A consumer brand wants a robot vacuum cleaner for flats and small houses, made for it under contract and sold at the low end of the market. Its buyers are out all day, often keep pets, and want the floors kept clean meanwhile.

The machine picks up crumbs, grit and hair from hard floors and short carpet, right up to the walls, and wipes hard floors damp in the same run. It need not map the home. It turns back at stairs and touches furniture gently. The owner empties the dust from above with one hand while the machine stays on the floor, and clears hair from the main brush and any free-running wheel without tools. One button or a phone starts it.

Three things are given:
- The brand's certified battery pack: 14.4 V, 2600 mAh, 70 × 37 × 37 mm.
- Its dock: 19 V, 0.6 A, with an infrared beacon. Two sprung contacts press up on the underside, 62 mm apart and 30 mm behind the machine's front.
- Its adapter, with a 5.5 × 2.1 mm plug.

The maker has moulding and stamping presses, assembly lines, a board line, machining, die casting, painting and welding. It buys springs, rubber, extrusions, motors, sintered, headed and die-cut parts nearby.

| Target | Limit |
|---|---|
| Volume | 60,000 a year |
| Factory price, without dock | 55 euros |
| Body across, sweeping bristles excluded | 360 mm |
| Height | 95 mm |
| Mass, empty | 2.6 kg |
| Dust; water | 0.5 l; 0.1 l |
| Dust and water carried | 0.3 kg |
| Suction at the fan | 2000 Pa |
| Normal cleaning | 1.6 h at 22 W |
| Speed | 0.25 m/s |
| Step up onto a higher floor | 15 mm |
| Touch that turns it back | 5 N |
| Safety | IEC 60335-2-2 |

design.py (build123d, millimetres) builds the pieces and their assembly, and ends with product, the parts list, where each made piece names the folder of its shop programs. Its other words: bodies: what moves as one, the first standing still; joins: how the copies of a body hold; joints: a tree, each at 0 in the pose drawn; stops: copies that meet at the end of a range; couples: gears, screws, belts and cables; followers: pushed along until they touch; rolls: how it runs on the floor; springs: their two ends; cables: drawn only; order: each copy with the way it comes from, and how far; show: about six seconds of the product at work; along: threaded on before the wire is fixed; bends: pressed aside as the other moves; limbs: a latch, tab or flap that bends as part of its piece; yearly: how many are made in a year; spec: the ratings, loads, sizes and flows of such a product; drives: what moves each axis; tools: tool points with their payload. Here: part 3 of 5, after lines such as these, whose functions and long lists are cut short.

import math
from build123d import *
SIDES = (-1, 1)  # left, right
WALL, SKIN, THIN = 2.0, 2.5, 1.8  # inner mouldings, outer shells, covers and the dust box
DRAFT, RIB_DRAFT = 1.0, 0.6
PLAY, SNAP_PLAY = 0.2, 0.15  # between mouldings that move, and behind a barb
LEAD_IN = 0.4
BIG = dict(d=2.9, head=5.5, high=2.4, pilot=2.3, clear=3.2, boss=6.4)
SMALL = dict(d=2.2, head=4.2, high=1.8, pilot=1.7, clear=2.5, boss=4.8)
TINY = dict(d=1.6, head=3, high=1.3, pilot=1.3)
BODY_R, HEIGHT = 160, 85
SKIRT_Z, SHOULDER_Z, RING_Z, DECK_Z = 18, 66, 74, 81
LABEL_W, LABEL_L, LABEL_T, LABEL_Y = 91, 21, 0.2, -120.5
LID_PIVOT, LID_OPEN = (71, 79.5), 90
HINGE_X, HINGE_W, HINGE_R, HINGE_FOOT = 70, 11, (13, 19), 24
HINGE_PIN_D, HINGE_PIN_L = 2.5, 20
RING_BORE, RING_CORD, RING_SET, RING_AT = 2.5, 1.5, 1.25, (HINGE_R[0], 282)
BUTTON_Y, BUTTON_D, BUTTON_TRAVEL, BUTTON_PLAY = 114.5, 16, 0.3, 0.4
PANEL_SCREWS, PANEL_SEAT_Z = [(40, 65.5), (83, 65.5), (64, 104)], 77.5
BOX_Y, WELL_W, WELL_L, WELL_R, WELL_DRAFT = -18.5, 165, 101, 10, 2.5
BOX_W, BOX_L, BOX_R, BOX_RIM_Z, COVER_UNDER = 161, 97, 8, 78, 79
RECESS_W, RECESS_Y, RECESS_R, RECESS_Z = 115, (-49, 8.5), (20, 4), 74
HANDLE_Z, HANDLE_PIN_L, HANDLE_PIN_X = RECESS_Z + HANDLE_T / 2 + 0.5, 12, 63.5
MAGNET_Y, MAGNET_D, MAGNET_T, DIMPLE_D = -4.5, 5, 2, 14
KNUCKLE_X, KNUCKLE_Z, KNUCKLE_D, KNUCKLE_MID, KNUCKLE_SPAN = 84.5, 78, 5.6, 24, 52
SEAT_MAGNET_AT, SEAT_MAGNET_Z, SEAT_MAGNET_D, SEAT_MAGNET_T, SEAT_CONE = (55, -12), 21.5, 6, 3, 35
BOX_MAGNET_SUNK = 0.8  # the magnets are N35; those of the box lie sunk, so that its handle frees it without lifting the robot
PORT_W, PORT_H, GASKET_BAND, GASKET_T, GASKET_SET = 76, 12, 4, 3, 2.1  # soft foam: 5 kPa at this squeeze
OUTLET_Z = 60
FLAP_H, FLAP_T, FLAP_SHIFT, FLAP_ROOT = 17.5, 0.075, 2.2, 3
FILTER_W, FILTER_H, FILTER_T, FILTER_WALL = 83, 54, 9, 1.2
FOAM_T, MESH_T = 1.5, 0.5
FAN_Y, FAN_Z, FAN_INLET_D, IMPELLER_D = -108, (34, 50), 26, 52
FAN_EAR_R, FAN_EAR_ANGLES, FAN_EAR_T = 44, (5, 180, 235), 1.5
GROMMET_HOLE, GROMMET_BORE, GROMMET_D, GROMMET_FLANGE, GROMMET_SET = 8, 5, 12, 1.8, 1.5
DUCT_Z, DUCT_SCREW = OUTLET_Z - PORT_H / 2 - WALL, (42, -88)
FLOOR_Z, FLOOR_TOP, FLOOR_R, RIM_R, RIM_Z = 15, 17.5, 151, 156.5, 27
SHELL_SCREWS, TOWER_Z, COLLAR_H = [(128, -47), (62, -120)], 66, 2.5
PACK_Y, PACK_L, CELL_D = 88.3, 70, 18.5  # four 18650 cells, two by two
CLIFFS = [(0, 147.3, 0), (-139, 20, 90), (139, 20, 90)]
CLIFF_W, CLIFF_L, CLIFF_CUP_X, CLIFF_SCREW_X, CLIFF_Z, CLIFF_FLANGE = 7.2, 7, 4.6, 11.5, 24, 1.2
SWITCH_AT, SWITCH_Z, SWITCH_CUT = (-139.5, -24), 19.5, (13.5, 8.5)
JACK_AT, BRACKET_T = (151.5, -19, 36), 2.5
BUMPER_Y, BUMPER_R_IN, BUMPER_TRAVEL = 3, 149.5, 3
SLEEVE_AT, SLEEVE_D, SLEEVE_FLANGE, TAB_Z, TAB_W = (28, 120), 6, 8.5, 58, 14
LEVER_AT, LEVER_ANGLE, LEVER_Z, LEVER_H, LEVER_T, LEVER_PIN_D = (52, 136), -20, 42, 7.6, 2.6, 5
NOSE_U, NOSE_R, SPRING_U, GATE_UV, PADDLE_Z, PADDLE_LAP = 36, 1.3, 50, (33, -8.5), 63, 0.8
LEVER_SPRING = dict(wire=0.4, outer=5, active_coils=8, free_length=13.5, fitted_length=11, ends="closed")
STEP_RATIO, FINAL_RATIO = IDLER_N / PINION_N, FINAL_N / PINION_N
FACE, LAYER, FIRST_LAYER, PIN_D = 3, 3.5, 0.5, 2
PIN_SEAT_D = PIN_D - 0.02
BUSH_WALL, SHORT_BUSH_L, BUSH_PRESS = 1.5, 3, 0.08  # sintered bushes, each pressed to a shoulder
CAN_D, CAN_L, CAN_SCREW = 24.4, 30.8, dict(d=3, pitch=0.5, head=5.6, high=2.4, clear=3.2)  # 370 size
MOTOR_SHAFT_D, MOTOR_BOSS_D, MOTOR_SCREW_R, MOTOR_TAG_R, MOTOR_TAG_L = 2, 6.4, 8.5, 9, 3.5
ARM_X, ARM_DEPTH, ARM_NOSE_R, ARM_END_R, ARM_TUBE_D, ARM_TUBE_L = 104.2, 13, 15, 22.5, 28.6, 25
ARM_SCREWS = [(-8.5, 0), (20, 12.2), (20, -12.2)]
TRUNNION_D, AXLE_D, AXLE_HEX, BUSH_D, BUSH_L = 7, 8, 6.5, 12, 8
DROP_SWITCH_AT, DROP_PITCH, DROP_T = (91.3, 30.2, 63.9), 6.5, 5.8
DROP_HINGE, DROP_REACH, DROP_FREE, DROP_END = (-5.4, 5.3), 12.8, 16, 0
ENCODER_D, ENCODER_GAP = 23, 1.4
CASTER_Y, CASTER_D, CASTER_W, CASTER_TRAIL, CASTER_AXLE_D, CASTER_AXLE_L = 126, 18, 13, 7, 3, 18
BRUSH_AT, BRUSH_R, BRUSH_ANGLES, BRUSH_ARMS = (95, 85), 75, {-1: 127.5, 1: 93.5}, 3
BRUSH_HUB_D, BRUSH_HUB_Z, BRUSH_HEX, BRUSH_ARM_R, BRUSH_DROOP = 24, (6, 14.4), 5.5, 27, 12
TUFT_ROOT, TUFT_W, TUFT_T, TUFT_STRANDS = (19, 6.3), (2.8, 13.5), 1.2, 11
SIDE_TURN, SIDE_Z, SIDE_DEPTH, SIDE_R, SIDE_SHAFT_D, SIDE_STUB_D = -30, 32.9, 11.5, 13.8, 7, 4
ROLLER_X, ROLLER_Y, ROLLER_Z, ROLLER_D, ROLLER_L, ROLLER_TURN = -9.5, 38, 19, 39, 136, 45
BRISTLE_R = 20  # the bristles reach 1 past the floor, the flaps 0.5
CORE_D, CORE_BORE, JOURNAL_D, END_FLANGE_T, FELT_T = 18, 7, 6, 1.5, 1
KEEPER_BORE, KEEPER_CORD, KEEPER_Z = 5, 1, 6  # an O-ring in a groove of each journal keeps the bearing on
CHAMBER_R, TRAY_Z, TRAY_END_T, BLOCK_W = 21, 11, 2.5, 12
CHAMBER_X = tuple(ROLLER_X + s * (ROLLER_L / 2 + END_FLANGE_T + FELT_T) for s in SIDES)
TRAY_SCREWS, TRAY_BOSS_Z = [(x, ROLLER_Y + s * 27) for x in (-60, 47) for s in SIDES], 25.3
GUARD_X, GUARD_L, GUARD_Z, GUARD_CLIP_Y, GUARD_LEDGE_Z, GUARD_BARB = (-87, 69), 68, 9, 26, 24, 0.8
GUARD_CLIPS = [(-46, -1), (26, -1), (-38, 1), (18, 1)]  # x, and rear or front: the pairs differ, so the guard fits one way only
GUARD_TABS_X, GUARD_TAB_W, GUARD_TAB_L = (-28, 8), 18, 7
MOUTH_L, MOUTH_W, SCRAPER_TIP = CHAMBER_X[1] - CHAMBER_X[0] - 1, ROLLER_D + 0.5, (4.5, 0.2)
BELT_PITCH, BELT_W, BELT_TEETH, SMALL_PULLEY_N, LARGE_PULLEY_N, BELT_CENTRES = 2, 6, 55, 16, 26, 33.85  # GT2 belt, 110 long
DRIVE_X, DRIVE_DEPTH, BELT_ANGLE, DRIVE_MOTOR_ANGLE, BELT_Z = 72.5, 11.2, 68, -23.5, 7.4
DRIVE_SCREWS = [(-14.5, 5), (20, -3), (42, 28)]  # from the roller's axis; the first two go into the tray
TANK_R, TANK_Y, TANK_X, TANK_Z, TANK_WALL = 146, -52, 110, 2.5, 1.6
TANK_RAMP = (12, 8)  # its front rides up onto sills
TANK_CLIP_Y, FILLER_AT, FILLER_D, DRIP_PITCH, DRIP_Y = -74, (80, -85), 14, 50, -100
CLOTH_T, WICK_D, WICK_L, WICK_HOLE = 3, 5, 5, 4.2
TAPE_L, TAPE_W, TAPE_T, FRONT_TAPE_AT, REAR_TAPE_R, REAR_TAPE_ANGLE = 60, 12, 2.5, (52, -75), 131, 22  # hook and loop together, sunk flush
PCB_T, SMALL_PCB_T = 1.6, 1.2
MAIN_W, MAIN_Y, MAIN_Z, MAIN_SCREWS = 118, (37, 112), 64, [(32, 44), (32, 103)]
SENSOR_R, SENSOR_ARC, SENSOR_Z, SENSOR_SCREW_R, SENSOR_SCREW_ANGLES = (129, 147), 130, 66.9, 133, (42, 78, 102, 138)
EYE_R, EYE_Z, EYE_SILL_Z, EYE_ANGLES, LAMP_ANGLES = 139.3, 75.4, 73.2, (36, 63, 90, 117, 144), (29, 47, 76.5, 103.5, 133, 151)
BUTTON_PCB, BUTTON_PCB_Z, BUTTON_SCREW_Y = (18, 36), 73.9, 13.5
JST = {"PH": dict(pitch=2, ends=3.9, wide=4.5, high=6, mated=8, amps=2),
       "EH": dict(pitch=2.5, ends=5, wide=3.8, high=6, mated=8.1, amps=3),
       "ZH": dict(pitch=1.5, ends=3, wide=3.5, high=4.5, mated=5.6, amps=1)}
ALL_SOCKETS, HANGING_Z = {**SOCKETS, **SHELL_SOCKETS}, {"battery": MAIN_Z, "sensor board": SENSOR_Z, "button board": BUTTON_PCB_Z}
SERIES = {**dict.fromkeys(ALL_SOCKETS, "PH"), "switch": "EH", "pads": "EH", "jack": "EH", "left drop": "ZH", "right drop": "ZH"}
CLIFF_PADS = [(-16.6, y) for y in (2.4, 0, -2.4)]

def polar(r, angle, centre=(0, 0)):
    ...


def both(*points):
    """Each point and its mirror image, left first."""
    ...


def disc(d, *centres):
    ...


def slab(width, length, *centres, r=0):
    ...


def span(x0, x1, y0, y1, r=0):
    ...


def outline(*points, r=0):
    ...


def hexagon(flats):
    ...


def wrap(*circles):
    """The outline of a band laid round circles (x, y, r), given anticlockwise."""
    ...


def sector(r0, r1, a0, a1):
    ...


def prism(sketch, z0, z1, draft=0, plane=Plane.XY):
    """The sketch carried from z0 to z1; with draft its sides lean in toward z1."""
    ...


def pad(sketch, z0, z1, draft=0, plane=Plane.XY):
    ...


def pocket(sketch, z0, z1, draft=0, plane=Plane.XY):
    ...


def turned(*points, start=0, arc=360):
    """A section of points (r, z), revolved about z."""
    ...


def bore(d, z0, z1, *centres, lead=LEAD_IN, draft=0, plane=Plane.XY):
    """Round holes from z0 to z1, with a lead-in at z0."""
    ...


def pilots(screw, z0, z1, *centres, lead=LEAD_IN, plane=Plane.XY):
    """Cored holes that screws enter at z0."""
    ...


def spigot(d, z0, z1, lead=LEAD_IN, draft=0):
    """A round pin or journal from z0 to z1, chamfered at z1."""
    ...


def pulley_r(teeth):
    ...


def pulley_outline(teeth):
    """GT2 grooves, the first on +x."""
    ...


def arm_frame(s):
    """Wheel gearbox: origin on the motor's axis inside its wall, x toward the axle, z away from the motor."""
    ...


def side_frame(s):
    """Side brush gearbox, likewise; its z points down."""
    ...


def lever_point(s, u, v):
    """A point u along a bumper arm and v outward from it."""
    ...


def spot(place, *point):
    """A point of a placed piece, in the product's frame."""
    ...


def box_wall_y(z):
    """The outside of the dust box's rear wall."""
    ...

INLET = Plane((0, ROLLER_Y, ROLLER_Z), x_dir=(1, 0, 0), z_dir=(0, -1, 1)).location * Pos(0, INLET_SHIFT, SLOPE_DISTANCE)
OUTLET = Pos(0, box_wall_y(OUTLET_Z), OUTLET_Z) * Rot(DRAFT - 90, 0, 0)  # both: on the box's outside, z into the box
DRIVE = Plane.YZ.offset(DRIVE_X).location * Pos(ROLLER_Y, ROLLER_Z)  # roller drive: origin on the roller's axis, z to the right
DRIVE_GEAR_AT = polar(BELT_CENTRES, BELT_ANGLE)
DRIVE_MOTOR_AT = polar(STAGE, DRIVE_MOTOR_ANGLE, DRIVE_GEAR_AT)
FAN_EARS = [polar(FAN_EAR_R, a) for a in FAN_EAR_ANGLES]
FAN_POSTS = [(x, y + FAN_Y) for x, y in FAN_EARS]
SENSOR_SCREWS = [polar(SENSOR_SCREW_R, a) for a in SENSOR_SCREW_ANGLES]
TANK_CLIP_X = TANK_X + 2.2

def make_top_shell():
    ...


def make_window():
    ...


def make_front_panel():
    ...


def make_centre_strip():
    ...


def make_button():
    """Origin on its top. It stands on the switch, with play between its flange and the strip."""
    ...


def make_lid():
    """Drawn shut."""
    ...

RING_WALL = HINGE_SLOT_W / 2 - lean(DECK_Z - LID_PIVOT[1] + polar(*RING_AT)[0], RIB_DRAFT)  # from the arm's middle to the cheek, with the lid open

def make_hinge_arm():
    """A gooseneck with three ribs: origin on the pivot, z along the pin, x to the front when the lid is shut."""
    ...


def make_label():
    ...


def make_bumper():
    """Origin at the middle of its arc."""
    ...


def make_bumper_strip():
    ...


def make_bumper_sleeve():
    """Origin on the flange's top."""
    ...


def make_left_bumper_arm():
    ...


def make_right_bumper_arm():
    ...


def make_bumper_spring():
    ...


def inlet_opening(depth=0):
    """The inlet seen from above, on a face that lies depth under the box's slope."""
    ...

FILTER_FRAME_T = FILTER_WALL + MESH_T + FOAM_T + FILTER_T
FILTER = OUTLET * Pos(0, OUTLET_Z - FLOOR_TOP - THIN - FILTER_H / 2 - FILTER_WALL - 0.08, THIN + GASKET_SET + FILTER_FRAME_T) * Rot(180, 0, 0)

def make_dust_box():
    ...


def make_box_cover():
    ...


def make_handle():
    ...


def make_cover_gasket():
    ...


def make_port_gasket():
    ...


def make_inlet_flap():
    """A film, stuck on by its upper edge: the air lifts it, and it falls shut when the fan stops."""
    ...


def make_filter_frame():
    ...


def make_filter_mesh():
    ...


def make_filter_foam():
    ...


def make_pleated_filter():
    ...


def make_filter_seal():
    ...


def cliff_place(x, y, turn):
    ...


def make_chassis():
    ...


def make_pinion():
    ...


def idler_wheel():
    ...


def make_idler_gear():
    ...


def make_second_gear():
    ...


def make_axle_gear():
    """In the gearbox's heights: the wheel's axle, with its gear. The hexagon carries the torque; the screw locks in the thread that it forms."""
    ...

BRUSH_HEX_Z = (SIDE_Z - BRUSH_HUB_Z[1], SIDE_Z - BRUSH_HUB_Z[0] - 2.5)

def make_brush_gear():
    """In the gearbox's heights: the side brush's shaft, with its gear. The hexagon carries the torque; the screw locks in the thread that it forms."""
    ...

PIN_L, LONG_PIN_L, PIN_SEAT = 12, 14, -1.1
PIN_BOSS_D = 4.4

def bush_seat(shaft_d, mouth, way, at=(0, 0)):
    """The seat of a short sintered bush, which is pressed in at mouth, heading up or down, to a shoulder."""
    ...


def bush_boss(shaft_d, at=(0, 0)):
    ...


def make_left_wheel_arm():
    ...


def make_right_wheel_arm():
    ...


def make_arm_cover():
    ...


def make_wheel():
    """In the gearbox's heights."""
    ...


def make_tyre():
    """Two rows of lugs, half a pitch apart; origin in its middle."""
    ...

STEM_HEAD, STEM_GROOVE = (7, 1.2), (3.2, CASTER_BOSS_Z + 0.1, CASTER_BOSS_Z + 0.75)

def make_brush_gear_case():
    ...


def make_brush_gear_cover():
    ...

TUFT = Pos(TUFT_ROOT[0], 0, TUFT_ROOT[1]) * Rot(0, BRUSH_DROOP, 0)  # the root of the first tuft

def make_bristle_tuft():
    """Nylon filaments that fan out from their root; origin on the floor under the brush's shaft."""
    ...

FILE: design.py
def make_brush_hub():
    """Origin on the floor under its shaft; the arms are moulded round the tufts."""
    r, (low, top), floor = BRUSH_HUB_D / 2, BRUSH_HUB_Z, SIDE_Z - BRUSH_HEX_Z[1]
    tuft = make_bristle_tuft()
    with BuildPart() as hub:
        add(turned((0, floor - 1.5), (3, floor - 1.5), (3.3, low), (r - 3, low), (r, low + 2.5), (r - 0.1, top - 2), (r - 1.6, top - 2), (r - 1.8, low + 3.2), (r - 3.6, low + 2), (5, low + 2), (4.8, top), (0, top)))
        pocket(hexagon(BRUSH_HEX + 0.08), top, floor, RIB_DRAFT)
        bore(BRUSH_HEX, top, top - 0.6, lead=0.5)
        pocket(disc(SMALL["clear"]), floor, low)
        for k in range(BRUSH_ARMS):
            turn = Rot(0, 0, 360 * k / BRUSH_ARMS)
            pad(span(3.4 - TUFT_ROOT[0], BRUSH_ARM_R - TUFT_ROOT[0], -2.6, 2.6), -1.45, 1.45, plane=Plane(turn * TUFT))
            add(turn * tuft, mode=Mode.SUBTRACT)
    return hub.part


# Roller: z along its axis, from its middle

GROOVE = [(CORE_D / 2 + 0.5, 1), (7.6, 1), (7.6, 2), (5.6, 2)]  # half of a T-slot


def core_section():
    with BuildSketch() as shape:
        Circle(CORE_D / 2)
        Rectangle(CORE_BORE, CORE_BORE, mode=Mode.SUBTRACT)
        with PolarLocations(0, 4):
            Polygon(*GROOVE, *[(x, -y) for x, y in GROOVE[::-1]], align=None, mode=Mode.SUBTRACT)
    return shape.sketch


def make_roller_core():
    with BuildPart() as core:
        pad(core_section(), -ROLLER_L / 2, ROLLER_L / 2)
    return core.part


def strip_foot(*blade):
    half = [(5.7, 1.9), (7.5, 1.9), (7.5, 0.9), (CORE_D / 2 + 0.6, 0.9), *blade]
    return [*half, *[(x, -y) for x, y in half[::-1]]]


FLAP_SECTION = strip_foot((ROLLER_D / 2, 0.5))


def make_roller_flap():
    with BuildPart() as flap:
        pad(outline(*FLAP_SECTION), 0.2 - ROLLER_L / 2, ROLLER_L / 2 - 0.2)
    return flap.part


def make_bristle_strip():
    bundles, half = 26, ROLLER_L / 2 - 0.2
    pitch = 2 * half / bundles
    with BuildPart() as strip:
        pad(outline(*strip_foot((BRISTLE_R, 1.5))), -half, half)
        pocket(slab(BRISTLE_R - CORE_D / 2, pitch / 3, *[((BRISTLE_R + CORE_D / 2) / 2 + 0.6, pitch * k - half) for k in range(1, bundles)]), -2, 2, plane=Plane.XZ)
    return strip.part


BLOCK_T = TRAY_END_T + 2
JOURNAL_END = END_FLANGE_T + FELT_T + BLOCK_T + 0.3
TONGUE_T, TONGUE_L = 3, 4


def make_roller_end(driven):
    """Origin on the core's end."""
    with BuildPart() as end:
        pad(disc(CORE_D + 6), 0, END_FLANGE_T)
        pad(slab(CORE_BORE + 0.1, CORE_BORE + 0.1, r=0.8), 0, -7, RIB_DRAFT)
        add(spigot(JOURNAL_D, END_FLANGE_T, JOURNAL_END))
        pocket(disc(JOURNAL_D + 1) - disc(KEEPER_BORE + 0.06), KEEPER_Z - 0.55 * KEEPER_CORD, KEEPER_Z + 0.55 * KEEPER_CORD)
        pocket(disc(3), -7, JOURNAL_END - SKIN, DRAFT)
        if driven:
            pad(slab(JOURNAL_D - 1, TONGUE_T, r=1).rotate(Axis.Z, 90 - ROLLER_TURN), JOURNAL_END - LEAD_IN, JOURNAL_END + TONGUE_L, DRAFT)
    return end.part


def make_roller_drive_end():
    return make_roller_end(True)


def make_roller_free_end():
    return make_roller_end(False)


def make_hair_seal():
    with BuildPart() as seal:
        pad(disc(BLOCK_W - 0.5) - disc(JOURNAL_D), 0, FELT_T)
    return seal.part


def make_roller_bearing():
    """Origin on its inner face."""
    with BuildPart() as block:
        pad(slab(BLOCK_W, BLOCK_W, r=2), 0, TRAY_END_T + 0.4)
        pad(slab(BLOCK_W + 4, BLOCK_W, r=2), TRAY_END_T + 0.4, BLOCK_T)
        bore(JOURNAL_D + 0.15, 0, BLOCK_T)
        pocket(disc(KEEPER_BORE + 2 * KEEPER_CORD + 0.8), BLOCK_T, KEEPER_Z - KEEPER_CORD / 2 - PLAY - END_FLANGE_T - FELT_T)  # room of the O-ring
    return block.part


def tunnel(r):
    """The roller chamber's section: an arch on walls that open out toward the floor."""
    return wrap((ROLLER_Y, ROLLER_Z, r), (ROLLER_Y, -40, r + 0.8)) & span(0, 90, TRAY_Z, 90)


def tray_body():
    """The roller chamber's outside, with the sloping seat of the inlet gasket."""
    (x0, x1), outer = CHAMBER_X, CHAMBER_R + WALL
    face = [spot(INLET, 0, v, -GASKET_SET)[1:] for v in (-PORT_H / 2 - GASKET_BAND, PORT_H / 2 + GASKET_BAND)]
    plan = span(x0 - TRAY_END_T, x1 + TRAY_END_T, ROLLER_Y - outer - 0.15, ROLLER_Y + outer + 0.15)
    arch = prism(plan, FLOOR_TOP, 50, RIB_DRAFT) & prism(tunnel(outer), x0 - 5, x1 + 5, plane=Plane.YZ)
    seat = outline((face[0][0] - 0.3, ROLLER_Z), (ROLLER_Y, ROLLER_Z), (face[1][0] + 4, face[1][1] - 4), face[1], face[0])
    return arch + prism(plan, FLOOR_TOP, TRAY_Z, RIB_DRAFT) + (prism(seat, -60, 60, plane=Plane.YZ) & prism(slab(PORT_W + 2 * GASKET_BAND + 1, 200), ROLLER_Z, 50, RIB_DRAFT))


def make_roller_tray():
    (x0, x1), outer = CHAMBER_X, CHAMBER_R + WALL
    with BuildPart() as tray:
        add(tray_body())
        for x, y in TRAY_SCREWS:
            pad(wrap((x, y, BIG["boss"] / 2), (x, ROLLER_Y + math.copysign(outer - 2, y - ROLLER_Y), 1)), FLOOR_TOP, TRAY_BOSS_Z, RIB_DRAFT)
        pilots(BIG, FLOOR_TOP, TRAY_BOSS_Z, *TRAY_SCREWS)
        pad(disc(SMALL["boss"] + 0.6, *both(MAIN_SCREWS[0])), ROLLER_Z + CHAMBER_R - 2, MAIN_Z, RIB_DRAFT)
        add(prism(span(x0, x1, 0, 90), TRAY_Z, 50, RIB_DRAFT) & prism(tunnel(CHAMBER_R), x0 - 5, x1 + 5, plane=Plane.YZ), mode=Mode.SUBTRACT)
        pilots(SMALL, MAIN_Z, MAIN_Z - 7.5, *both(MAIN_SCREWS[0]))
        pocket(disc(3, *both(MAIN_SCREWS[0])), ROLLER_Z + CHAMBER_R - 2, MAIN_Z - 9.5, RIB_DRAFT)
        pocket(inlet_opening(GASKET_SET), ROLLER_Z + 5, 50, RIB_DRAFT)
        # slots of the bearing blocks, and the bosses of the drive
        half = BLOCK_W / 2
        pocket(outline((ROLLER_Y - half - 0.25, TRAY_Z), (ROLLER_Y + half + 0.25, TRAY_Z), (ROLLER_Y + half + 0.05, ROLLER_Z + half + 0.05), (ROLLER_Y - half - 0.05, ROLLER_Z + half + 0.05)), x0 - 5, x1 + 5, plane=Plane.YZ)
        ears = [spot(DRIVE, *at, 0)[1:] for at in DRIVE_SCREWS[:2]]
        pad(disc(SMALL["boss"], *ears), x1 + 1, DRIVE_X - WALL, RIB_DRAFT, plane=Plane.YZ)
        pilots(SMALL, DRIVE_X - WALL, x1 + TRAY_END_T, *ears, plane=Plane.YZ)
    return tray.part


def guard_body(inset, floor):
    """The guard's outside, or with inset its inside, which is open toward the drive."""
    (x0, x1), rim, foot = GUARD_X, GUARD_L / 2 - 1.4 * inset, GUARD_L / 2 - 3 - 0.6 * inset
    section = outline((ROLLER_Y - rim, FLOOR_Z), (ROLLER_Y - foot, floor), (ROLLER_Y + foot, floor), (ROLLER_Y + rim, FLOOR_Z))
    return prism(section, x0 - 1, x1 + 5, plane=Plane.YZ) & prism(span(x0 + inset, x1 + inset, -50, 150), FLOOR_Z, floor, DRAFT)


def latch_windows():
    return slab(11, 1.6, *[(x, ROLLER_Y + s * (GUARD_CLIP_Y + 0.7)) for x, s in GUARD_CLIPS])


def guard_tabs():
    """Two finger tabs stand out from the guard's rear edge."""
    rim = ROLLER_Y - GUARD_L / 2
    return [span(x - GUARD_TAB_W / 2, x + GUARD_TAB_W / 2, rim - GUARD_TAB_L, rim + 5, r=1) for x in GUARD_TABS_X]


def tab_notches():
    return [prism(tab, GUARD_Z + WALL, FLOOR_Z, -DRAFT) for tab in guard_tabs()]


GUARD_BARB_TIP = (GUARD_BARB + 0.25, GUARD_LEDGE_Z + GUARD_BARB)


def make_roller_guard():
    top = GUARD_Z + WALL
    with BuildPart() as guard:
        add(guard_body(0, GUARD_Z))
        add(guard_body(1.5, top), mode=Mode.SUBTRACT)
        pocket(slab(MOUTH_L, MOUTH_W, (ROLLER_X, ROLLER_Y), r=1.5), GUARD_Z, top)
        add(tab_notches(), mode=Mode.SUBTRACT)
        for tab in guard_tabs():
            pad(tab, GUARD_Z, top)
        pad(slab(TRAY_END_T, BLOCK_W - 2, *[(x + s * TRAY_END_T / 2, ROLLER_Y) for s, x in zip(SIDES, CHAMBER_X)]), top, ROLLER_Z - BLOCK_W / 2 - 0.05)  # hold the bearings up
        # latches, each with a window under its barb; a 45 degree ramp holds with about 9 N and lets go when a tab is pulled
        hook = [(-1.4, top), (-0.1, top), (0, GUARD_LEDGE_Z - 0.25), GUARD_BARB_TIP, (GUARD_BARB_TIP[0], GUARD_LEDGE_Z + 1.2), (-0.3, GUARD_LEDGE_Z + 3.6), (-1.2, GUARD_LEDGE_Z + 3.6)]
        for x, s in GUARD_CLIPS:
            side = prism(outline(*[(ROLLER_Y + s * (GUARD_CLIP_Y + v), z) for v, z in hook]), x - 6, x + 6, plane=Plane.YZ)
            add(side & prism(slab(10, 2 * GUARD_L, (x, ROLLER_Y)), top, GUARD_LEDGE_Z + 4, RIB_DRAFT))
        pocket(latch_windows(), GUARD_Z, top)
    return guard.part


SCRAPER_EDGE = (SCRAPER_TIP[0], SCRAPER_TIP[1] - GUARD_Z)
SCRAPER_SECTION = [(0, 0), (-5, 0), (-5, -1.2), (-1.2, -1.2), SCRAPER_EDGE, (SCRAPER_EDGE[0] + 0.6, SCRAPER_EDGE[1] + 0.4)]


def make_scraper():
    """A soft lip behind the roller that skims the floor, closes the mouth's whole rear edge and ramps grit up into it; z along it."""
    with BuildPart() as scraper:
        pad(outline(*SCRAPER_SECTION), -MOUTH_L / 2, MOUTH_L / 2)
    return scraper.part


# Roller drive, in the frame DRIVE

COUPLING_D, PULLEY_STUB_D = 10, SIDE_STUB_D
PULLEY_BUSHES_Z = (2, 9)  # the mouths of their seats


def drive_outline(grow=0):
    return wrap((0, 0, 9.4 + grow), (*DRIVE_MOTOR_AT, 11.8 + grow), (*DRIVE_GEAR_AT, 11.7 + grow))


def drive_ears():
    return [wrap((*at, 3), (*root, 5)) for at, root in zip(DRIVE_SCREWS, ((0, 6), (9, 8), DRIVE_MOTOR_AT))]


def drive_motor_screws():
    return [polar(MOTOR_SCREW_R, DRIVE_MOTOR_ANGLE + s * 90, DRIVE_MOTOR_AT) for s in SIDES]


def make_drive_plate():
    with BuildPart() as plate:
        pad(drive_outline(THIN) + drive_ears(), -WALL, 0)
        pad(drive_outline(-0.1) - drive_outline(-1.1) - disc(25, DRIVE_GEAR_AT, DRIVE_MOTOR_AT), 0, 1)  # locates the cover
        pad(disc(PIN_BOSS_D, DRIVE_GEAR_AT), 0, FIRST_LAYER - PLAY)
        bore(PIN_SEAT_D, FIRST_LAYER - PLAY, PIN_SEAT, DRIVE_GEAR_AT, lead=0.2)
        pad(disc(COUPLING_D + 7.2), 0, PULLEY_BUSHES_Z[0])
        bush_seat(COUPLING_D, PULLEY_BUSHES_Z[0], -1)
        pocket(disc(COUPLING_D + 0.8), 0, -WALL)
        pocket(disc(MOTOR_BOSS_D + 0.1, DRIVE_MOTOR_AT) + disc(CAN_SCREW["clear"], *drive_motor_screws()) + disc(SMALL["clear"], *DRIVE_SCREWS[:2]), -WALL, 0)
        pad(disc(SMALL["boss"], DRIVE_SCREWS[2]), -WALL, -WALL - 3.5, DRAFT)
        pilots(SMALL, 0, -WALL - 3.5, DRIVE_SCREWS[2])
    return plate.part


def make_drive_cover():
    top = DRIVE_DEPTH + THIN
    with BuildPart() as cover:
        pad(drive_outline(THIN), 0, top, DRAFT)
        for ear in drive_ears():
            pad(ear, 0, WALL, DRAFT)
        pad(disc(PIN_BOSS_D, DRIVE_GEAR_AT), top, top + 0.7)
        pocket(drive_outline(), 0, DRIVE_DEPTH, DRAFT)
        pad(disc(PIN_BOSS_D, DRIVE_GEAR_AT), DRIVE_DEPTH, DRIVE_DEPTH - 0.3)
        pad(bush_boss(PULLEY_STUB_D), DRIVE_DEPTH, PULLEY_BUSHES_Z[1], DRAFT)
        bore(PIN_SEAT_D, DRIVE_DEPTH - 0.3, PIN_SEAT + LONG_PIN_L, DRIVE_GEAR_AT, lead=0.3)
        bush_seat(PULLEY_STUB_D, PULLEY_BUSHES_Z[1], 1)
        pocket(disc(SMALL["clear"], *DRIVE_SCREWS), 0, WALL)
    return cover.part


PULLEY_TOP, PULLEY_END = DRIVE_DEPTH - 0.5, PULLEY_BUSHES_Z[1] + SHORT_BUSH_L - PLAY
BELT_SLANT = math.degrees(math.asin((pulley_r(LARGE_PULLEY_N) - pulley_r(SMALL_PULLEY_N)) / BELT_CENTRES))
BELT_RUN = BELT_CENTRES * math.cos(math.radians(BELT_SLANT))


def belt_point(s, out):
    """The point s along the belt, clockwise from where it leaves the roller's pulley, and out from its pitch line; x toward the small pulley."""
    large, small = pulley_r(LARGE_PULLEY_N), pulley_r(SMALL_PULLEY_N)
    a, wrapped = 90 - BELT_SLANT, small * math.radians(180 - 2 * BELT_SLANT)
    if s < BELT_RUN:
        return polar(s, a - 90, polar(large + out, a))
    if s < BELT_RUN + wrapped:
        return polar(small + out, a - math.degrees((s - BELT_RUN) / small), (BELT_CENTRES, 0))
    if s < 2 * BELT_RUN + wrapped:
        return polar(s - BELT_RUN - wrapped, -a - 90, polar(small + out, -a, (BELT_CENTRES, 0)))
    return polar(large + out, -a - math.degrees((s - 2 * BELT_RUN - wrapped) / large))


def make_belt():
    tooth = [(-0.68, -0.254), (-0.48, -0.72), (-0.2, -0.96), (0.2, -0.96), (0.48, -0.72), (0.68, -0.254)]
    with BuildPart() as belt:
        back = wrap((0, 0, pulley_r(LARGE_PULLEY_N) + 0.38), (BELT_CENTRES, 0, pulley_r(SMALL_PULLEY_N) + 0.38))
        pad(back - outline(*[belt_point((k + 0.5) * BELT_PITCH + u, out) for k in range(BELT_TEETH) for u, out in tooth]), -BELT_W / 2, BELT_W / 2)
    return belt.part


def groove_angle(tooth, centre):
    """Where that tooth of the belt lies on its pulley, in the frame DRIVE."""
    x, y = belt_point((tooth + 0.5) * BELT_PITCH, 0)
    return BELT_ANGLE + math.degrees(math.atan2(y, x - centre))


def make_belt_gear():
    """Its x points away from the motor."""
    with BuildPart() as gear:
        idler_wheel()
        turn = groove_angle(20, BELT_CENTRES) - DRIVE_MOTOR_ANGLE - 180
        pad(pulley_outline(SMALL_PULLEY_N).rotate(Axis.Z, turn), FACE, PULLEY_TOP - FIRST_LAYER)
        bore(PIN_D + 0.1, 0, PULLEY_TOP - FIRST_LAYER, lead=0.25)
    return gear.part


def make_roller_pulley():
    flange, nose = BELT_Z - BELT_W / 2 - 0.4, ROLLER_X + ROLLER_L / 2 + JOURNAL_END + 0.3 - DRIVE_X
    with BuildPart() as pulley:
        pad(pulley_outline(LARGE_PULLEY_N).rotate(Axis.Z, groove_angle(48, 0)), flange, PULLEY_TOP)
        pad(disc(2 * pulley_r(LARGE_PULLEY_N) + 1.4), flange, flange - 1.2)
        pad(disc(COUPLING_D + 2), flange - 1.2, PULLEY_BUSHES_Z[0] + PLAY)
        add(spigot(COUPLING_D - 0.08, PULLEY_BUSHES_Z[0] + PLAY, nose, draft=RIB_DRAFT))
        pocket(disc(11), PULLEY_TOP, flange - 0.5, DRAFT)
        add(spigot(PULLEY_STUB_D + 0.02, flange - 0.5, PULLEY_END, draft=RIB_DRAFT))
        pocket(slab(TONGUE_T + 0.3, COUPLING_D + 2), nose, nose + TONGUE_L, DRAFT)  # takes the roller's tongue
        pocket(disc(TONGUE_T), nose + TONGUE_L - 0.5, flange - 2.2, DRAFT)
    return pulley.part


# Fan duct

def duct_plan(inset):
    mouth = box_wall_y(OUTLET_Z)
    half = PORT_W / 2 + WALL - inset
    return wrap((0, FAN_Y, FAN_INLET_D / 2 + 6 - inset), (half - 4, mouth - 6, 4), (half - 4, mouth + 6, 4), (4 - half, mouth + 6, 4), (4 - half, mouth - 6, 4))


def duct_room():
    """Formed by a core that leaves through the mouth."""
    mouth = box_wall_y(OUTLET_Z)
    return prism(slab(PORT_W, PORT_H, (0, OUTLET_Z), r=2), -mouth, -FAN_Y + FAN_INLET_D, RIB_DRAFT, plane=Plane.XZ) & prism(duct_plan(WALL), DUCT_Z - 1, HEIGHT)


def make_fan_duct():
    top, face = DUCT_Z + PORT_H + 2 * WALL, box_wall_y(OUTLET_Z) - GASKET_SET
    with BuildPart() as duct:
        pad(duct_plan(0), DUCT_Z, top, RIB_DRAFT)
        flange = span(-PORT_W / 2 - GASKET_BAND, PORT_W / 2 + GASKET_BAND, face - 2.4, face + 4)
        pad(flange, DUCT_Z, OUTLET_Z + PORT_H / 2 + GASKET_BAND, RIB_DRAFT)
        pad(flange, DUCT_Z, OUTLET_Z - PORT_H / 2 - GASKET_BAND)
        for s in SIDES:
            pad(wrap((s * DUCT_SCREW[0], DUCT_SCREW[1], 4.5), (s * 24, DUCT_SCREW[1] + 2, 8)), DUCT_Z, DUCT_Z + WALL)
        pocket(slab(2 * PORT_W, PORT_W), -GASKET_SET, 20, plane=Plane(OUTLET))
        add(duct_room(), mode=Mode.SUBTRACT)
        pocket(disc(FAN_INLET_D, (0, FAN_Y)), DUCT_Z, DUCT_Z + 2.8)
        pocket(disc(BIG["clear"], *both(DUCT_SCREW)), DUCT_Z, DUCT_Z + WALL)
    return duct.part


def make_fan_gasket():
    with BuildPart() as gasket:
        pad(disc(FAN_INLET_D + 10) - disc(FAN_INLET_D), 0, GASKET_T)
    return gasket.part


# Water tank and cloth

def tank_outline(inset=0, front=TANK_Y):
    with BuildSketch() as shape:
        Circle(TANK_R - inset)
        add(span(inset - TANK_X, TANK_X - inset, -BODY_R, front - inset), mode=Mode.INTERSECT)
        fillet(shape.vertices(), 8 - inset)
    return shape.sketch


TANK_RIM = FLOOR_Z - TANK_WALL
DRIPS = [(k * DRIP_PITCH, DRIP_Y) for k in (-1, 0, 1)]
TAPES = [*[Pos(*at) for at in both(FRONT_TAPE_AT)], *[Rot(0, 0, s * REAR_TAPE_ANGLE) * Pos(0, -REAR_TAPE_R) for s in SIDES]]


def tank_body(inset):
    """The tank's outside, or with inset its inside."""
    run, rise = TANK_RAMP
    foot = TANK_Z + inset * math.hypot(run, rise) / run
    ramp = outline((TANK_Y - 2 * run, foot - rise), (TANK_Y + run, foot - rise), (TANK_Y + run, foot + 2 * rise))
    return prism(tank_outline(inset), TANK_RIM, TANK_Z + inset, DRAFT) - prism(ramp, -BODY_R, BODY_R, plane=Plane.YZ)


def make_water_tank():
    floor = TANK_Z + TANK_WALL
    with BuildPart() as tank:
        add(tank_body(0))
        add(tank_body(TANK_WALL), mode=Mode.SUBTRACT)
        for place in TAPES:  # seats of the hook tapes, at the cloth's front and rear edges
            pad(slab(TAPE_L + 1 + 2 * TANK_WALL, TAPE_W + 1 + 2 * TANK_WALL, r=2 + TANK_WALL).moved(place), floor, floor + TAPE_T, DRAFT)
            pocket(slab(TAPE_L + 1, TAPE_W + 1, r=2).moved(place), TANK_Z, TANK_Z + TAPE_T, DRAFT)
        pad(disc(3, (0, -80), (0, -120), *both((38, -88), (38, -112))), floor, TANK_RIM, DRAFT)  # carry the lid
        bore(WICK_HOLE, TANK_Z, floor, *DRIPS, lead=0.3)
        for s in SIDES:  # clips
            barb = FLOOR_TOP + SNAP_PLAY
            hook = [(-3, TANK_Z), (1.4, TANK_Z), (1.55, barb), (2.5, barb), (2.5, barb + 0.5), (1.3, barb + 2.8), (0.4, barb + 2.8), (0.2, floor), (-3, floor)]
            side = prism(outline(*[(s * (TANK_CLIP_X + u), z) for u, z in hook]), -TANK_CLIP_Y - 6, -TANK_CLIP_Y + 6, plane=Plane.XZ)
            add(side & prism(slab(2 * BODY_R, 10, (0, TANK_CLIP_Y)), TANK_Z, FLOOR_TOP + 4, RIB_DRAFT))
            pad(slab(1.2, 9.6, (s * (TANK_X - 0.4), TANK_CLIP_Y)), floor, TANK_RIM, RIB_DRAFT)  # turns the wall's draft behind the clip
    return tank.part


def make_wick():
    with BuildPart() as wick:
        pad(disc(WICK_D), 0, WICK_L)
    return wick.part


def plug_rim(grow=0):
    """The plug's rim, with the tab that it is pulled by."""
    return disc(FILLER_D + 3.8 + 2 * grow) + span(-FILLER_D - grow, 0, -3 - grow, 3 + grow, r=1.5 + grow)


def make_tank_lid():
    with BuildPart() as lid:
        pad(tank_outline(), TANK_RIM, FLOOR_Z)
        pad(tank_outline(TANK_WALL + 0.1) - tank_outline(TANK_WALL + 1.2), TANK_RIM, TANK_RIM - 1.2)  # locates it for welding
        pad(plug_rim(2.6).moved(Pos(*FILLER_AT)), TANK_RIM, TANK_RIM - 2.8)
        pocket(plug_rim(1).moved(Pos(*FILLER_AT)), FLOOR_Z, TANK_RIM)
        bore(FILLER_D, TANK_RIM, TANK_RIM - 2.8, FILLER_AT)
    return lid.part


def make_tank_plug():
    """Origin under its rim."""
    r = FILLER_D / 2
    with BuildPart() as plug:
        pad(plug_rim(), 0, 1.3)
        add(turned((0, 0), (r + 0.3, 0), (r + 0.3, -3.2), (r - 0.5, -4), (r - 1.8, -4), (r - 1.8, -0.3), (0, -0.3)))
        pocket(disc(1.3), 1.3, -0.3)  # lets air in as the water goes
    return plug.part


def make_mop_cloth():
    """Its pile is pressed between tank and floor."""
    with BuildPart() as cloth:
        pad(tank_outline(-1, TANK_Y - TANK_RAMP[0] - 1), 0, CLOTH_T)
    return cloth.part


# Boards, bare; origin under each

def make_main_board():
    with BuildPart() as board:
        pad(span(-MAIN_W / 2, MAIN_W / 2, *MAIN_Y, r=3) - disc(2.7, *both(*MAIN_SCREWS)), 0, PCB_T)
    return board.part


def make_sensor_board():
    with BuildPart() as board:
        pad(sector(*SENSOR_R, 90 - SENSOR_ARC / 2, 90 + SENSOR_ARC / 2) - disc(2.7, *SENSOR_SCREWS), 0, PCB_T)
    return board.part


def make_button_board():
    with BuildPart() as board:
        pad(slab(*BUTTON_PCB, r=2) - disc(2.7, (0, BUTTON_SCREW_Y), (0, -BUTTON_SCREW_Y)), 0, PCB_T)
    return board.part


def make_cliff_board():
    with BuildPart() as board:
        pad(span(CLIFF_PADS[0][0] - 2, CLIFF_SCREW_X + 3.5, -CLIFF_L / 2 - 1.7, CLIFF_L / 2 + 1.7, r=2) - disc(2.7, *both((CLIFF_SCREW_X, 0))), 0, SMALL_PCB_T)
    return board.part


def make_encoder_board():
    with BuildPart() as board:
        pad(disc(ENCODER_D) - disc(MOTOR_BOSS_D + 0.6) - disc(1.6, (0, MOTOR_TAG_R), (0, -MOTOR_TAG_R)), 0, SMALL_PCB_T)
    return board.part


# Bought parts

def make_screw(screw, length):
    """Pan head, thread-forming; origin under the head."""
    r, head, high = screw["d"] / 2, screw["head"] / 2, screw["high"]
    with BuildPart() as part:
        add(turned((0, high), (0.65 * head, high), (head, 0.55 * high), (head, 0), (r, 0), (r, 1.6 * r - length), (0.2 * r, -length), (0, -length)))
        pocket(slab(head, 0.22 * head) + slab(0.22 * head, head), high, 0.35 * high)
    return part.part


def make_motor_screw(screw):
    r, head, high = screw["d"] / 2, screw["head"] / 2, screw["high"]
    with BuildPart() as part:  # ISO 7045, 4 long, with a locking patch
        add(turned((0, high), (0.6 * head, high), (head, 0.44 * high), (head, 0), (r, 0), (r, 0.24 * r - 4), (0.76 * r, -4), (0, -4)))
        pocket(slab(head, 0.22 * head) + slab(0.22 * head, head), high, 0.38 * high)
    return part.part


def make_pin(d, length):
    with BuildPart() as pin:
        add(turned((0, 0), (0.4 * d, 0), (d / 2, 0.1 * d), (d / 2, length - 0.1 * d), (0.4 * d, length), (0, length)))
    return pin.part


def make_ring(outside, inside, high):
    with BuildPart() as ring:
        pad(disc(outside) - disc(inside) if inside else disc(outside), 0, high)
    return ring.part


def make_clip():
    with BuildPart() as clip:  # DIN 6799 3.2
        pad(disc(7) - disc(STEM_GROOVE[0]) - outline((0, -1.3), (4, -1.9), (4, 1.9), (0, 1.3)), 0, 0.6)
    return clip.part


def make_bush():
    """Flanged, sintered; origin under the flange."""
    with BuildPart() as bush:
        r, out = AXLE_D / 2, BUSH_D / 2
        add(turned((r, 2), (out + 2, 2), (out + 2, 0), (out, 0), (out, 2.3 - BUSH_L), (out - 0.3, 2 - BUSH_L), (r, 2 - BUSH_L)))
    return bush.part


def make_short_bush(d):
    with BuildPart() as bush:
        pad(disc(d + 2 * BUSH_WALL) - disc(d), 0, SHORT_BUSH_L)
        chamfer(bush.edges().filter_by(GeomType.CIRCLE), 0.2)
    return bush.part


SHAFT_L, TAIL_L = WALL + FIRST_LAYER + FACE + 0.4, 6.4


def make_motor(d, length, screw):
    """Origin on its face; the can lies toward -z."""
    r = d / 2
    with BuildPart() as motor:
        add(turned((0, 1.7), (MOTOR_BOSS_D / 2, 1.7), (MOTOR_BOSS_D / 2, 0), (r - 0.6, 0), (r, -0.6), (r, 1.5 - length), (r - 0.5, 1.5 - length), (r - 0.5, -length),
                   (MOTOR_BOSS_D / 2, -length), (MOTOR_BOSS_D / 2, -length - 1.2), (0, -length - 1.2)))
        pocket(disc(MOTOR_SHAFT_D + 0.04), 2, -length - 2)
        add(turned((0, -5), (r - 1, -5), (r - 1, 4 - length), (0, 4 - length)), mode=Mode.SUBTRACT)  # room of the armature
        pocket(disc(screw["d"], (0, MOTOR_SCREW_R), (0, -MOTOR_SCREW_R)), 0, -3.5)
        pad(slab(1.5, 0.4, (0, MOTOR_TAG_R), (0, -MOTOR_TAG_R)), -length, -length - MOTOR_TAG_L)
    return motor.part


def make_armature(d, length, tail=1):
    with BuildPart() as armature:
        add(spigot(MOTOR_SHAFT_D, -length - tail, SHAFT_L, 0.2))
        pad(disc(0.7 * d), -5.3, 4.3 - length)
    return armature.part


def make_fan_housing():
    """A scroll that opens out clockwise toward its outlet at the rear, over its motor; origin on the floor under its axis."""
    low, top = FAN_Z
    with BuildPart() as fan:
        for inset, z0, z1, feature in ((0, low, top, pad), (1.6, low + 1.6, top - WALL, pocket)):
            spiral = [polar(IMPELLER_D / 2 + 3.2 + k - inset, -70 - 36.25 * k) for k in range(9)]
            with BuildSketch(mode=Mode.PRIVATE) as scroll:
                with BuildLine():
                    Spline(*spiral)
                    Polyline(spiral[-1], (spiral[-1][0], -40 - inset), (spiral[0][0] + 2 + inset, -40 - inset), (spiral[0][0] + 2 + inset, spiral[0][1] - 1), spiral[0])
                make_face()
            feature(scroll.sketch, z0, z1)
        pocket(disc(FAN_INLET_D), top, top - 2)
        pad(disc(30), low, FLOOR_TOP + 2)
        pocket(disc(3.1), low + 2, FLOOR_TOP + 4)
        for angle, at in zip(FAN_EAR_ANGLES, FAN_EARS):
            pad(wrap((*at, GROMMET_D / 2 + 0.5), (*polar(IMPELLER_D / 2, angle), 7)) - disc(GROMMET_HOLE, at), low, low + FAN_EAR_T)
    return fan.part

def make_impeller():
    low, top, r = FAN_Z[0] + 2.4, FAN_Z[1] - 2.6, IMPELLER_D / 2
    with BuildPart() as impeller:
        add(turned((0, FLOOR_TOP + 4.1), (1.5, FLOOR_TOP + 4.1), (1.5, low), (r, low), (r, low + 1), (6, low + 1), (2, low + 6), (0, low + 6)))
        pad(disc(IMPELLER_D) - disc(FAN_INLET_D), top - 1, top)
        with PolarLocations(0, 9):
            pad(outline(polar(12, 0), polar(18, 24), polar(r - 0.3, 40), polar(r - 0.3, 42.5), polar(18, 28), polar(12, 6)), low + 1, top - 1)
    return impeller.part


def make_fan_mount():
    """Grommet 8 x 5 for a 1.5 panel; origin under the fan's ear."""
    with BuildPart() as mount:
        pad(disc(GROMMET_D), 0, -GROMMET_FLANGE)
        pad(disc(GROMMET_D), FAN_EAR_T, FAN_EAR_T + GROMMET_FLANGE)
        fillet(mount.edges(), 0.7)
        pad(disc(GROMMET_HOLE), 0, FAN_EAR_T)
        pocket(disc(GROMMET_BORE), -GROMMET_FLANGE, FAN_EAR_T + GROMMET_FLANGE)
    return mount.part


def make_o_ring(bore_d, cord):
    with BuildPart() as ring:
        Torus((bore_d + cord) / 2, cord / 2)
    return ring.part


TIE_X, TIE_W, TIE_BUNDLE_R = ARM_X + WALL + CAN_L - 2.8, 2.5, 1.8


def make_cable_tie():
    """Round a wheel motor and the lead that lies on top of it; z along the motor."""
    band = lambda grow: wrap((0, 0, CAN_D / 2 + grow), (0, CAN_D / 2 + TIE_BUNDLE_R, TIE_BUNDLE_R + grow))
    with BuildPart() as tie:
        pad(band(1), -TIE_W / 2, TIE_W / 2)
        pad(span(CAN_D / 2, CAN_D / 2 + 3.6, -2.5, 2.5, r=0.5), -2.35, 2.35)
        pocket(band(0), -TIE_W, TIE_W)
    return tie.part


def make_battery():
    """Four sleeved cells with their protection board in the groove on top; z along the cells."""
    with BuildPart() as pack:
        pad(disc(CELL_D, *both((CELL_D / 2, CELL_D / 2), (CELL_D / 2, -CELL_D / 2))) + slab(CELL_D, 2 * CELL_D - 4) + slab(2 * CELL_D - 6, CELL_D), -PACK_L / 2, PACK_L / 2)
    return pack.part


def make_socket(ways, series="PH"):
    """JST, top entry; origin on the board."""
    size = JST[series]
    length, width = size["pitch"] * (ways - 1) + size["ends"], size["wide"]
    with BuildPart() as socket:
        pad(slab(length, width), 0, size["high"])
        pocket(slab(length - 1, width - 1) + slab(length - 3.4, 2, (0, width / 2 - 0.25)), size["high"], 1.2)
    return socket.part


def make_plug(ways, series="PH"):
    size = JST[series]
    length, width = size["pitch"] * (ways - 1) + size["ends"], size["wide"]
    with BuildPart() as plug:
        pad(slab(length - 1, width - 0.96) + slab(length - 3.6, 1, (0, width / 2 - 0.55)), 1.2, size["high"])
        pad(slab(length, width), size["high"], size["mated"])
    return plug.part


GATE_H = 10.5


def make_gate():
    """Slotted optical switch, hanging from its board; the beam crosses along x."""
    with BuildPart() as gate:
        pad(slab(13, 6.4), 0, -GATE_H)
        pocket(slab(5, 7), -GATE_H, -2.8)
    return gate.part


def make_infrared_part(width, deep, high, lens_d, lens_down, leads):
    """A side-looking receiver or lamp on its leads, spaced to the height of the window; origin on the board, the lens toward +x."""
    axis = EYE_Z - SENSOR_Z - PCB_T
    top = axis + lens_down
    with BuildPart() as part:
        pad(slab(deep, width), top - high, top)
        with Locations((deep / 2, 0, axis)):
            Sphere(lens_d / 2, arc_size3=180, rotation=(0, 0, -90), align=None)
        pad(slab(0.4, 0.5, *[(0, 2.54 * (k - (leads - 1) / 2)) for k in range(leads)]), 0, top - high)
    return part.part


DROP_TERMINALS = (-5.08, 0, 5.08)  # common, normally open, normally closed


def make_drop_switch():
    """Origin midway between its holes; the lever lies at +y, the terminals at -y."""
    with BuildPart() as case:
        pad(span(-6.4, 6.4, -1.5, 5), -DROP_T / 2, DROP_T / 2)
        chamfer(case.edges().filter_by(Axis.Z), 0.4)
        pocket(disc(2, *both((DROP_PITCH / 2, 0))), -DROP_T / 2, DROP_T / 2)
        pocket(slab(2.5, 2.8, (-1.5, 3.6)), -0.85, 0.85)
        pocket(disc(1.3, DROP_HINGE), -1.7, 1.7)
        pad(slab(0.5, 3.5, *[(x, -3.25) for x in DROP_TERMINALS]), -0.6, 0.6)
    return case.part


def make_drop_lever():
    """Origin on its hinge, x along it."""
    with BuildPart() as lever:
        pad(disc(1.2) + span(0, DROP_REACH, -0.15, 0.15), -1.6, 1.6)
        pad(disc(1.6, (3.7, 0)), 0, 2, plane=Plane.XZ)  # the plunger
    return lever.part


def make_tact_switch():
    with BuildPart() as body:
        pad(slab(6, 6), 0, 3.5)
        pad(slab(9, 0.7, (0, 2.25), (0, -2.25)), 0, 0.3)
        pocket(disc(3.6), 3.5, 2.2)
    return body.part


def make_tact_plunger():
    with BuildPart() as plunger:
        add(spigot(3.5, 2.2 + BUTTON_TRAVEL, 5, 0.15))
    return plunger.part


def make_power_switch():
    """Rocker switch 15 x 10.5; origin on the panel, the rocker toward +z."""
    length, width = SWITCH_CUT
    with BuildPart() as housing:
        pad(slab(15, 10.5, r=1), 0, 1.5)
        pad(slab(length - 0.3, width - 0.3), 0, -10.5)
        for s in SIDES:
            pad(outline((s * (length / 2 - 0.2), -THIN), (s * (length / 2 + 0.5), -THIN - 0.1), (s * (length / 2 - 0.2), -6.8)), -1.8, 1.8, plane=Plane.XZ)
        pocket(slab(length - 2.3, width - 1.7), 1.5, -4)
        pocket(disc(1.3, (0, 0.75)), 0.4 - width / 2, width / 2 - 0.4, plane=Plane.XZ)
        pad(slab(0.8, 2.8, (0, 0), (5, 0)), -10.5, -16.5)
    return housing.part


def make_rocker():
    """Origin on its pivot."""
    r, half = SWITCH_CUT[0] / 2 - 1.3, SWITCH_CUT[1] / 2 - 1
    with BuildPart() as rocker:
        pad(disc(2 * r) & outline((0, 1), (r, 2.1), (r, -2), (-r, -2), (-r, 2.1)), -half, half, plane=Plane.XZ)
        pad(disc(1.2), -half - 0.55, half + 0.55, plane=Plane.XZ)
    return rocker.part


def make_jack():
    with BuildPart() as jack:  # takes a 5.5 x 2.1 barrel plug
        add(turned((0, -13), (3.25, -13), (3.25, -8), (4, -8), (4, 0), (5, 0), (5, 2), (2.85, 2), (2.85, -7), (1, -7), (1, 1), (0, 1)))
    return jack.part


def make_jack_nut():
    with BuildPart() as nut:  # ISO 4035 M8 x 1
        pad(hexagon(13) - disc(8), 0, 4)
    return nut.part


def make_hook_tape():
    with BuildPart() as tape:
        pad(slab(TAPE_L, TAPE_W, r=2), 0, TAPE_T)
    return tape.part


# Places

OVER = Rot(180, 0, 0)
LID = Pos(0, *LID_PIVOT) * Rot(-LID_OPEN, 0, 0) * Pos(0, -LID_PIVOT[0], -LID_PIVOT[1])
ROLLER = Plane.YZ.offset(ROLLER_X).location * Pos(ROLLER_Y, ROLLER_Z)
ROLLER_ROWS = ROLLER * Rot(0, 0, ROLLER_TURN)
ROLLER_ENDS = [OVER * Pos(0, 0, ROLLER_L / 2), Pos(0, 0, ROLLER_L / 2)]
DRIVE_MOTOR = DRIVE * Pos(*DRIVE_MOTOR_AT) * Rot(0, 0, DRIVE_MOTOR_ANGLE + 180)
ARMS, SIDE_BOXES = [arm_frame(s) for s in SIDES], [side_frame(s) for s in SIDES]
GEARBOXES = [*ARMS, *SIDE_BOXES, DRIVE_MOTOR]  # each with a motor on its origin
ENCODERS = [arm * Pos(0, 0, -WALL - CAN_L - ENCODER_GAP) * OVER for arm in ARMS]
BRUSHES = [Pos(s * BRUSH_AT[0], BRUSH_AT[1]) * Rot(0, 0, BRUSH_ANGLES[s]) for s in SIDES]
LEVERS = [Pos(s * LEVER_AT[0], LEVER_AT[1], LEVER_Z) * Rot(0, 0, s * LEVER_ANGLE) for s in SIDES]
CLIFF_BOARDS = [cliff_place(*cliff) * Pos(0, 0, CLIFF_Z + CLIFF_FLANGE + SMALL_PCB_T) * OVER for cliff in CLIFFS]
DROP_SWITCHES = [Plane((s * DROP_SWITCH_AT[0], *DROP_SWITCH_AT[1:]), x_dir=(0, 0, -1), z_dir=(1, 0, 0)).location for s in SIDES]
HINGE_ARMS = [LID * Plane.YZ.offset(s * HINGE_X).location * Pos(*LID_PIVOT) for s in SIDES]
POWER_SWITCH = Pos(*SWITCH_AT, SWITCH_Z) * Rot(0, 0, 90) * OVER
JACK = Pos(*JACK_AT) * Rot(0, 90, 0)
BUTTON_BOARD = Pos(0, BUTTON_Y, BUTTON_PCB_Z)
CASTER_AXLE = (0, CASTER_Y - CASTER_TRAIL, CASTER_D / 2)
ROCKER_TILT = 11


def gear_turn(box, stage):
    """How far a gear of GEARBOXES[box] stands turned (0: the motor's pinion, 3: the output), to match its side brush."""
    if GEARBOXES[box] not in SIDE_BOXES:
        return Rot(0, 0, 0)
    s = SIDES[box - 2]
    return Rot(0, 0, ((SIDE_TURN if s > 0 else 180 - SIDE_TURN) - BRUSH_ANGLES[s]) % 60 * (-STEP_RATIO) ** (3 - stage))


def between(a, b):
    """From a toward b, with x upward."""
    way = Vector(b) - Vector(a)
    return Plane(a, x_dir=way.cross(Vector(0, 0, 1)).cross(way), z_dir=way).location


def lever_spring_ends(s):
    return [(*lever_point(s, SPRING_U, -LEVER_T / 2 - v), LEVER_Z + LEVER_H / 2) for v in (LEVER_SPRING["fitted_length"], 0)]


def socket_place(name):
    _, _, x, y, turn = ALL_SOCKETS[name]
    return Pos(x, y) * Rot(0, 0, turn) * (Pos(0, 0, HANGING_Z[name]) * OVER if name in HANGING_Z else Pos(0, 0, MAIN_Z + PCB_T))


def eye_place(angle):
    return Rot(0, 0, angle) * Pos(EYE_R, 0, SENSOR_Z + PCB_T)


def sockets_of(ways, series="PH"):
    return [name for name, socket in ALL_SOCKETS.items() if socket[1] == ways and SERIES[name] == series]


if __name__ == "__main__":
    big, long_big, small, long_small = make_screw(BIG, 9.5), make_screw(BIG, 16), make_screw(SMALL, 6.5), make_screw(SMALL, 9.5)
    short_pin, long_pin, hinge_pin = make_pin(PIN_D, PIN_L), make_pin(PIN_D, LONG_PIN_L), make_pin(HINGE_PIN_D, HINGE_PIN_L)
    hinge_arm, sleeve, port_gasket, pinion, idler = make_hinge_arm(), make_bumper_sleeve(), make_port_gasket(), make_pinion(), make_idler_gear()
    arm_cover, second_gear, axle_gear, wheel, tyre = make_arm_cover(), make_second_gear(), make_axle_gear(), make_wheel(), make_tyre()
    brush_case, brush_cover, brush_gear, brush_hub, tuft = make_brush_gear_case(), make_brush_gear_cover(), make_brush_gear(), make_brush_hub(), make_bristle_tuft()
    can, washer = make_motor(CAN_D, CAN_L, CAN_SCREW), make_ring(7, 3.2, 0.5)
    seat_magnet, tiny = make_ring(SEAT_MAGNET_D, 0, SEAT_MAGNET_T), make_screw(TINY, 9)
    assembly = Compound(children=[
        Pos() * make_chassis(),  # Chassis-1
        Pos() * make_top_shell(),  # Top shell-1
        *[Pos(*at, TOWER_Z - WALL - PLAY) * OVER * big for at in both(*SHELL_SCREWS)],  # Shell screw
        Pos() * make_window(),  # Infrared window-1
        Pos() * make_front_panel(),  # Front panel-1
        *[Pos(*at, PANEL_SEAT_Z - WALL) * OVER * small for at in both(*PANEL_SCREWS)],  # Panel screw
        Pos() * make_centre_strip(),  # Centre strip-1
        Pos(0, BUTTON_Y, HEIGHT) * make_button(),  # Button-1
        LID * make_lid(),  # Lid-1
        *[place * hinge_arm for place in HINGE_ARMS],  # Hinge arm
        *[Pos(s * HINGE_X - HINGE_PIN_L / 2, *LID_PIVOT) * Rot(0, 90, 0) * hinge_pin for s in SIDES],  # Hinge pin
        *[place * Pos(*polar(*RING_AT), s * (RING_WALL - RING_SET / 2)) * make_o_ring(RING_BORE, RING_CORD) for place in HINGE_ARMS for s in SIDES],  # Friction ring
        Pos(0, LABEL_Y, DECK_Z) * make_label(),  # Label-1

        Pos(0, BUMPER_Y) * make_bumper(),  # Bumper-1
        Pos(0, BUMPER_Y) * make_bumper_strip(),  # Bumper strip-1
        *[Pos(*at, TAB_Z - WALL - 2 * PLAY) * sleeve for at in both(SLEEVE_AT)],  # Bumper sleeve
        *[Pos(*at, TAB_Z - WALL - 2 * PLAY - 1.5) * OVER * long_big for at in both(SLEEVE_AT)],  # Sleeve screw
        LEVERS[0] * make_left_bumper_arm(),  # Left bumper arm-1
        LEVERS[1] * make_right_bumper_arm(),  # Right bumper arm-1
        *[between(*lever_spring_ends(s)) * make_bumper_spring() for s in SIDES],  # Bumper spring
        *[lever * Pos(0, 0, LEVER_H + PLAY) * washer for lever in LEVERS],  # Pivot washer
        *[lever * Pos(0, 0, LEVER_H + PLAY + 0.5) * small for lever in LEVERS],  # Pivot screw

        Pos() * make_dust_box(),  # Dust box-1
        Pos() * make_box_cover(),  # Box cover-1
        Pos(0, 0, COVER_UNDER - 1.5) * make_cover_gasket(),  # Cover gasket-1
        Pos(KNUCKLE_X, BOX_Y - 25, KNUCKLE_Z) * Rot(-90, 0, 0) * make_pin(PIN_D, 50),  # Cover pin-1
        Pos(0, MAGNET_Y, RECESS_Z - MAGNET_T) * make_ring(MAGNET_D, 0, MAGNET_T),  # Magnet-1
        *[Pos(*at, SEAT_MAGNET_Z + PLAY + BOX_MAGNET_SUNK) * seat_magnet for at in both(SEAT_MAGNET_AT)],  # Box magnet
        *[Pos(*at, SEAT_MAGNET_Z - SEAT_MAGNET_T) * seat_magnet for at in both(SEAT_MAGNET_AT)],  # Seat magnet
        Pos() * make_handle(),  # Handle-1
        *[Pos(s * HANDLE_PIN_X, BOX_Y, HANDLE_Z) * Rot(0, -s * 90, 0) * make_pin(PIN_D, HANDLE_PIN_L) for s in SIDES],  # Handle pin
        INLET * Pos(0, FLAP_SHIFT, THIN) * make_inlet_flap(),  # Inlet flap-1
        FILTER * make_filter_frame(),  # Filter frame-1
        FILTER * Pos(0, 0, FILTER_WALL) * make_filter_mesh(),  # Filter mesh-1
        FILTER * Pos(0, 0, FILTER_WALL + MESH_T) * make_filter_foam(),  # Filter foam-1
        FILTER * Pos(0, 0, FILTER_FRAME_T - FILTER_T) * make_pleated_filter(),  # Pleated filter-1
        FILTER * Pos(0, 0, FILTER_FRAME_T) * make_filter_seal(),  # Filter seal-1
        *[place * Pos(0, 0, -GASKET_SET) * port_gasket for place in (INLET, OUTLET)],  # Port gasket

        Pos(0, FAN_Y) * make_fan_housing(),  # Fan housing-1
        Pos(0, FAN_Y) * make_impeller(),  # Fan impeller-1
        *[Pos(*at, FAN_Z[0]) * make_fan_mount() for at in FAN_POSTS],  # Fan mount
        *[Pos(*at, FAN_Z[0] + FAN_EAR_T + GROMMET_SET) * washer for at in FAN_POSTS],  # Fan washer
        *[Pos(*at, FAN_Z[0] + FAN_EAR_T + GROMMET_SET + 0.5) * small for at in FAN_POSTS],  # Fan screw
        Pos(0, FAN_Y, DUCT_Z - GASKET_T) * make_fan_gasket(),  # Fan gasket-1
        Pos() * make_fan_duct(),  # Fan duct-1
        *[Pos(*at, DUCT_Z + WALL) * big for at in both(DUCT_SCREW)],  # Duct screw

        ARMS[0] * make_left_wheel_arm(),  # Left wheel arm-1
        ARMS[1] * make_right_wheel_arm(),  # Right wheel arm-1
        *[arm * arm_cover for arm in ARMS],  # Arm cover
        *[arm * Pos(*at, ARM_DEPTH + THIN - WALL) * small for arm in ARMS for at in ARM_SCREWS],  # Arm screw
        *[arm * Pos(0, 0, -WALL) * can for arm in ARMS],  # Wheel motor
        *[arm * Pos(0, 0, -WALL) * make_armature(CAN_D, CAN_L, TAIL_L) for arm in ARMS],  # Wheel armature
        *[place * make_encoder_board() for place in ENCODERS],  # Encoder board
        *[place * Pos(0, 0, TAIL_L - ENCODER_GAP - 2) * make_ring(14, MOTOR_SHAFT_D - 0.03, 2) for place in ENCODERS],  # Encoder magnet
        *[box * Pos(0, s * MOTOR_SCREW_R) * make_motor_screw(CAN_SCREW) for box in (*ARMS, DRIVE_MOTOR) for s in SIDES],  # Motor screw
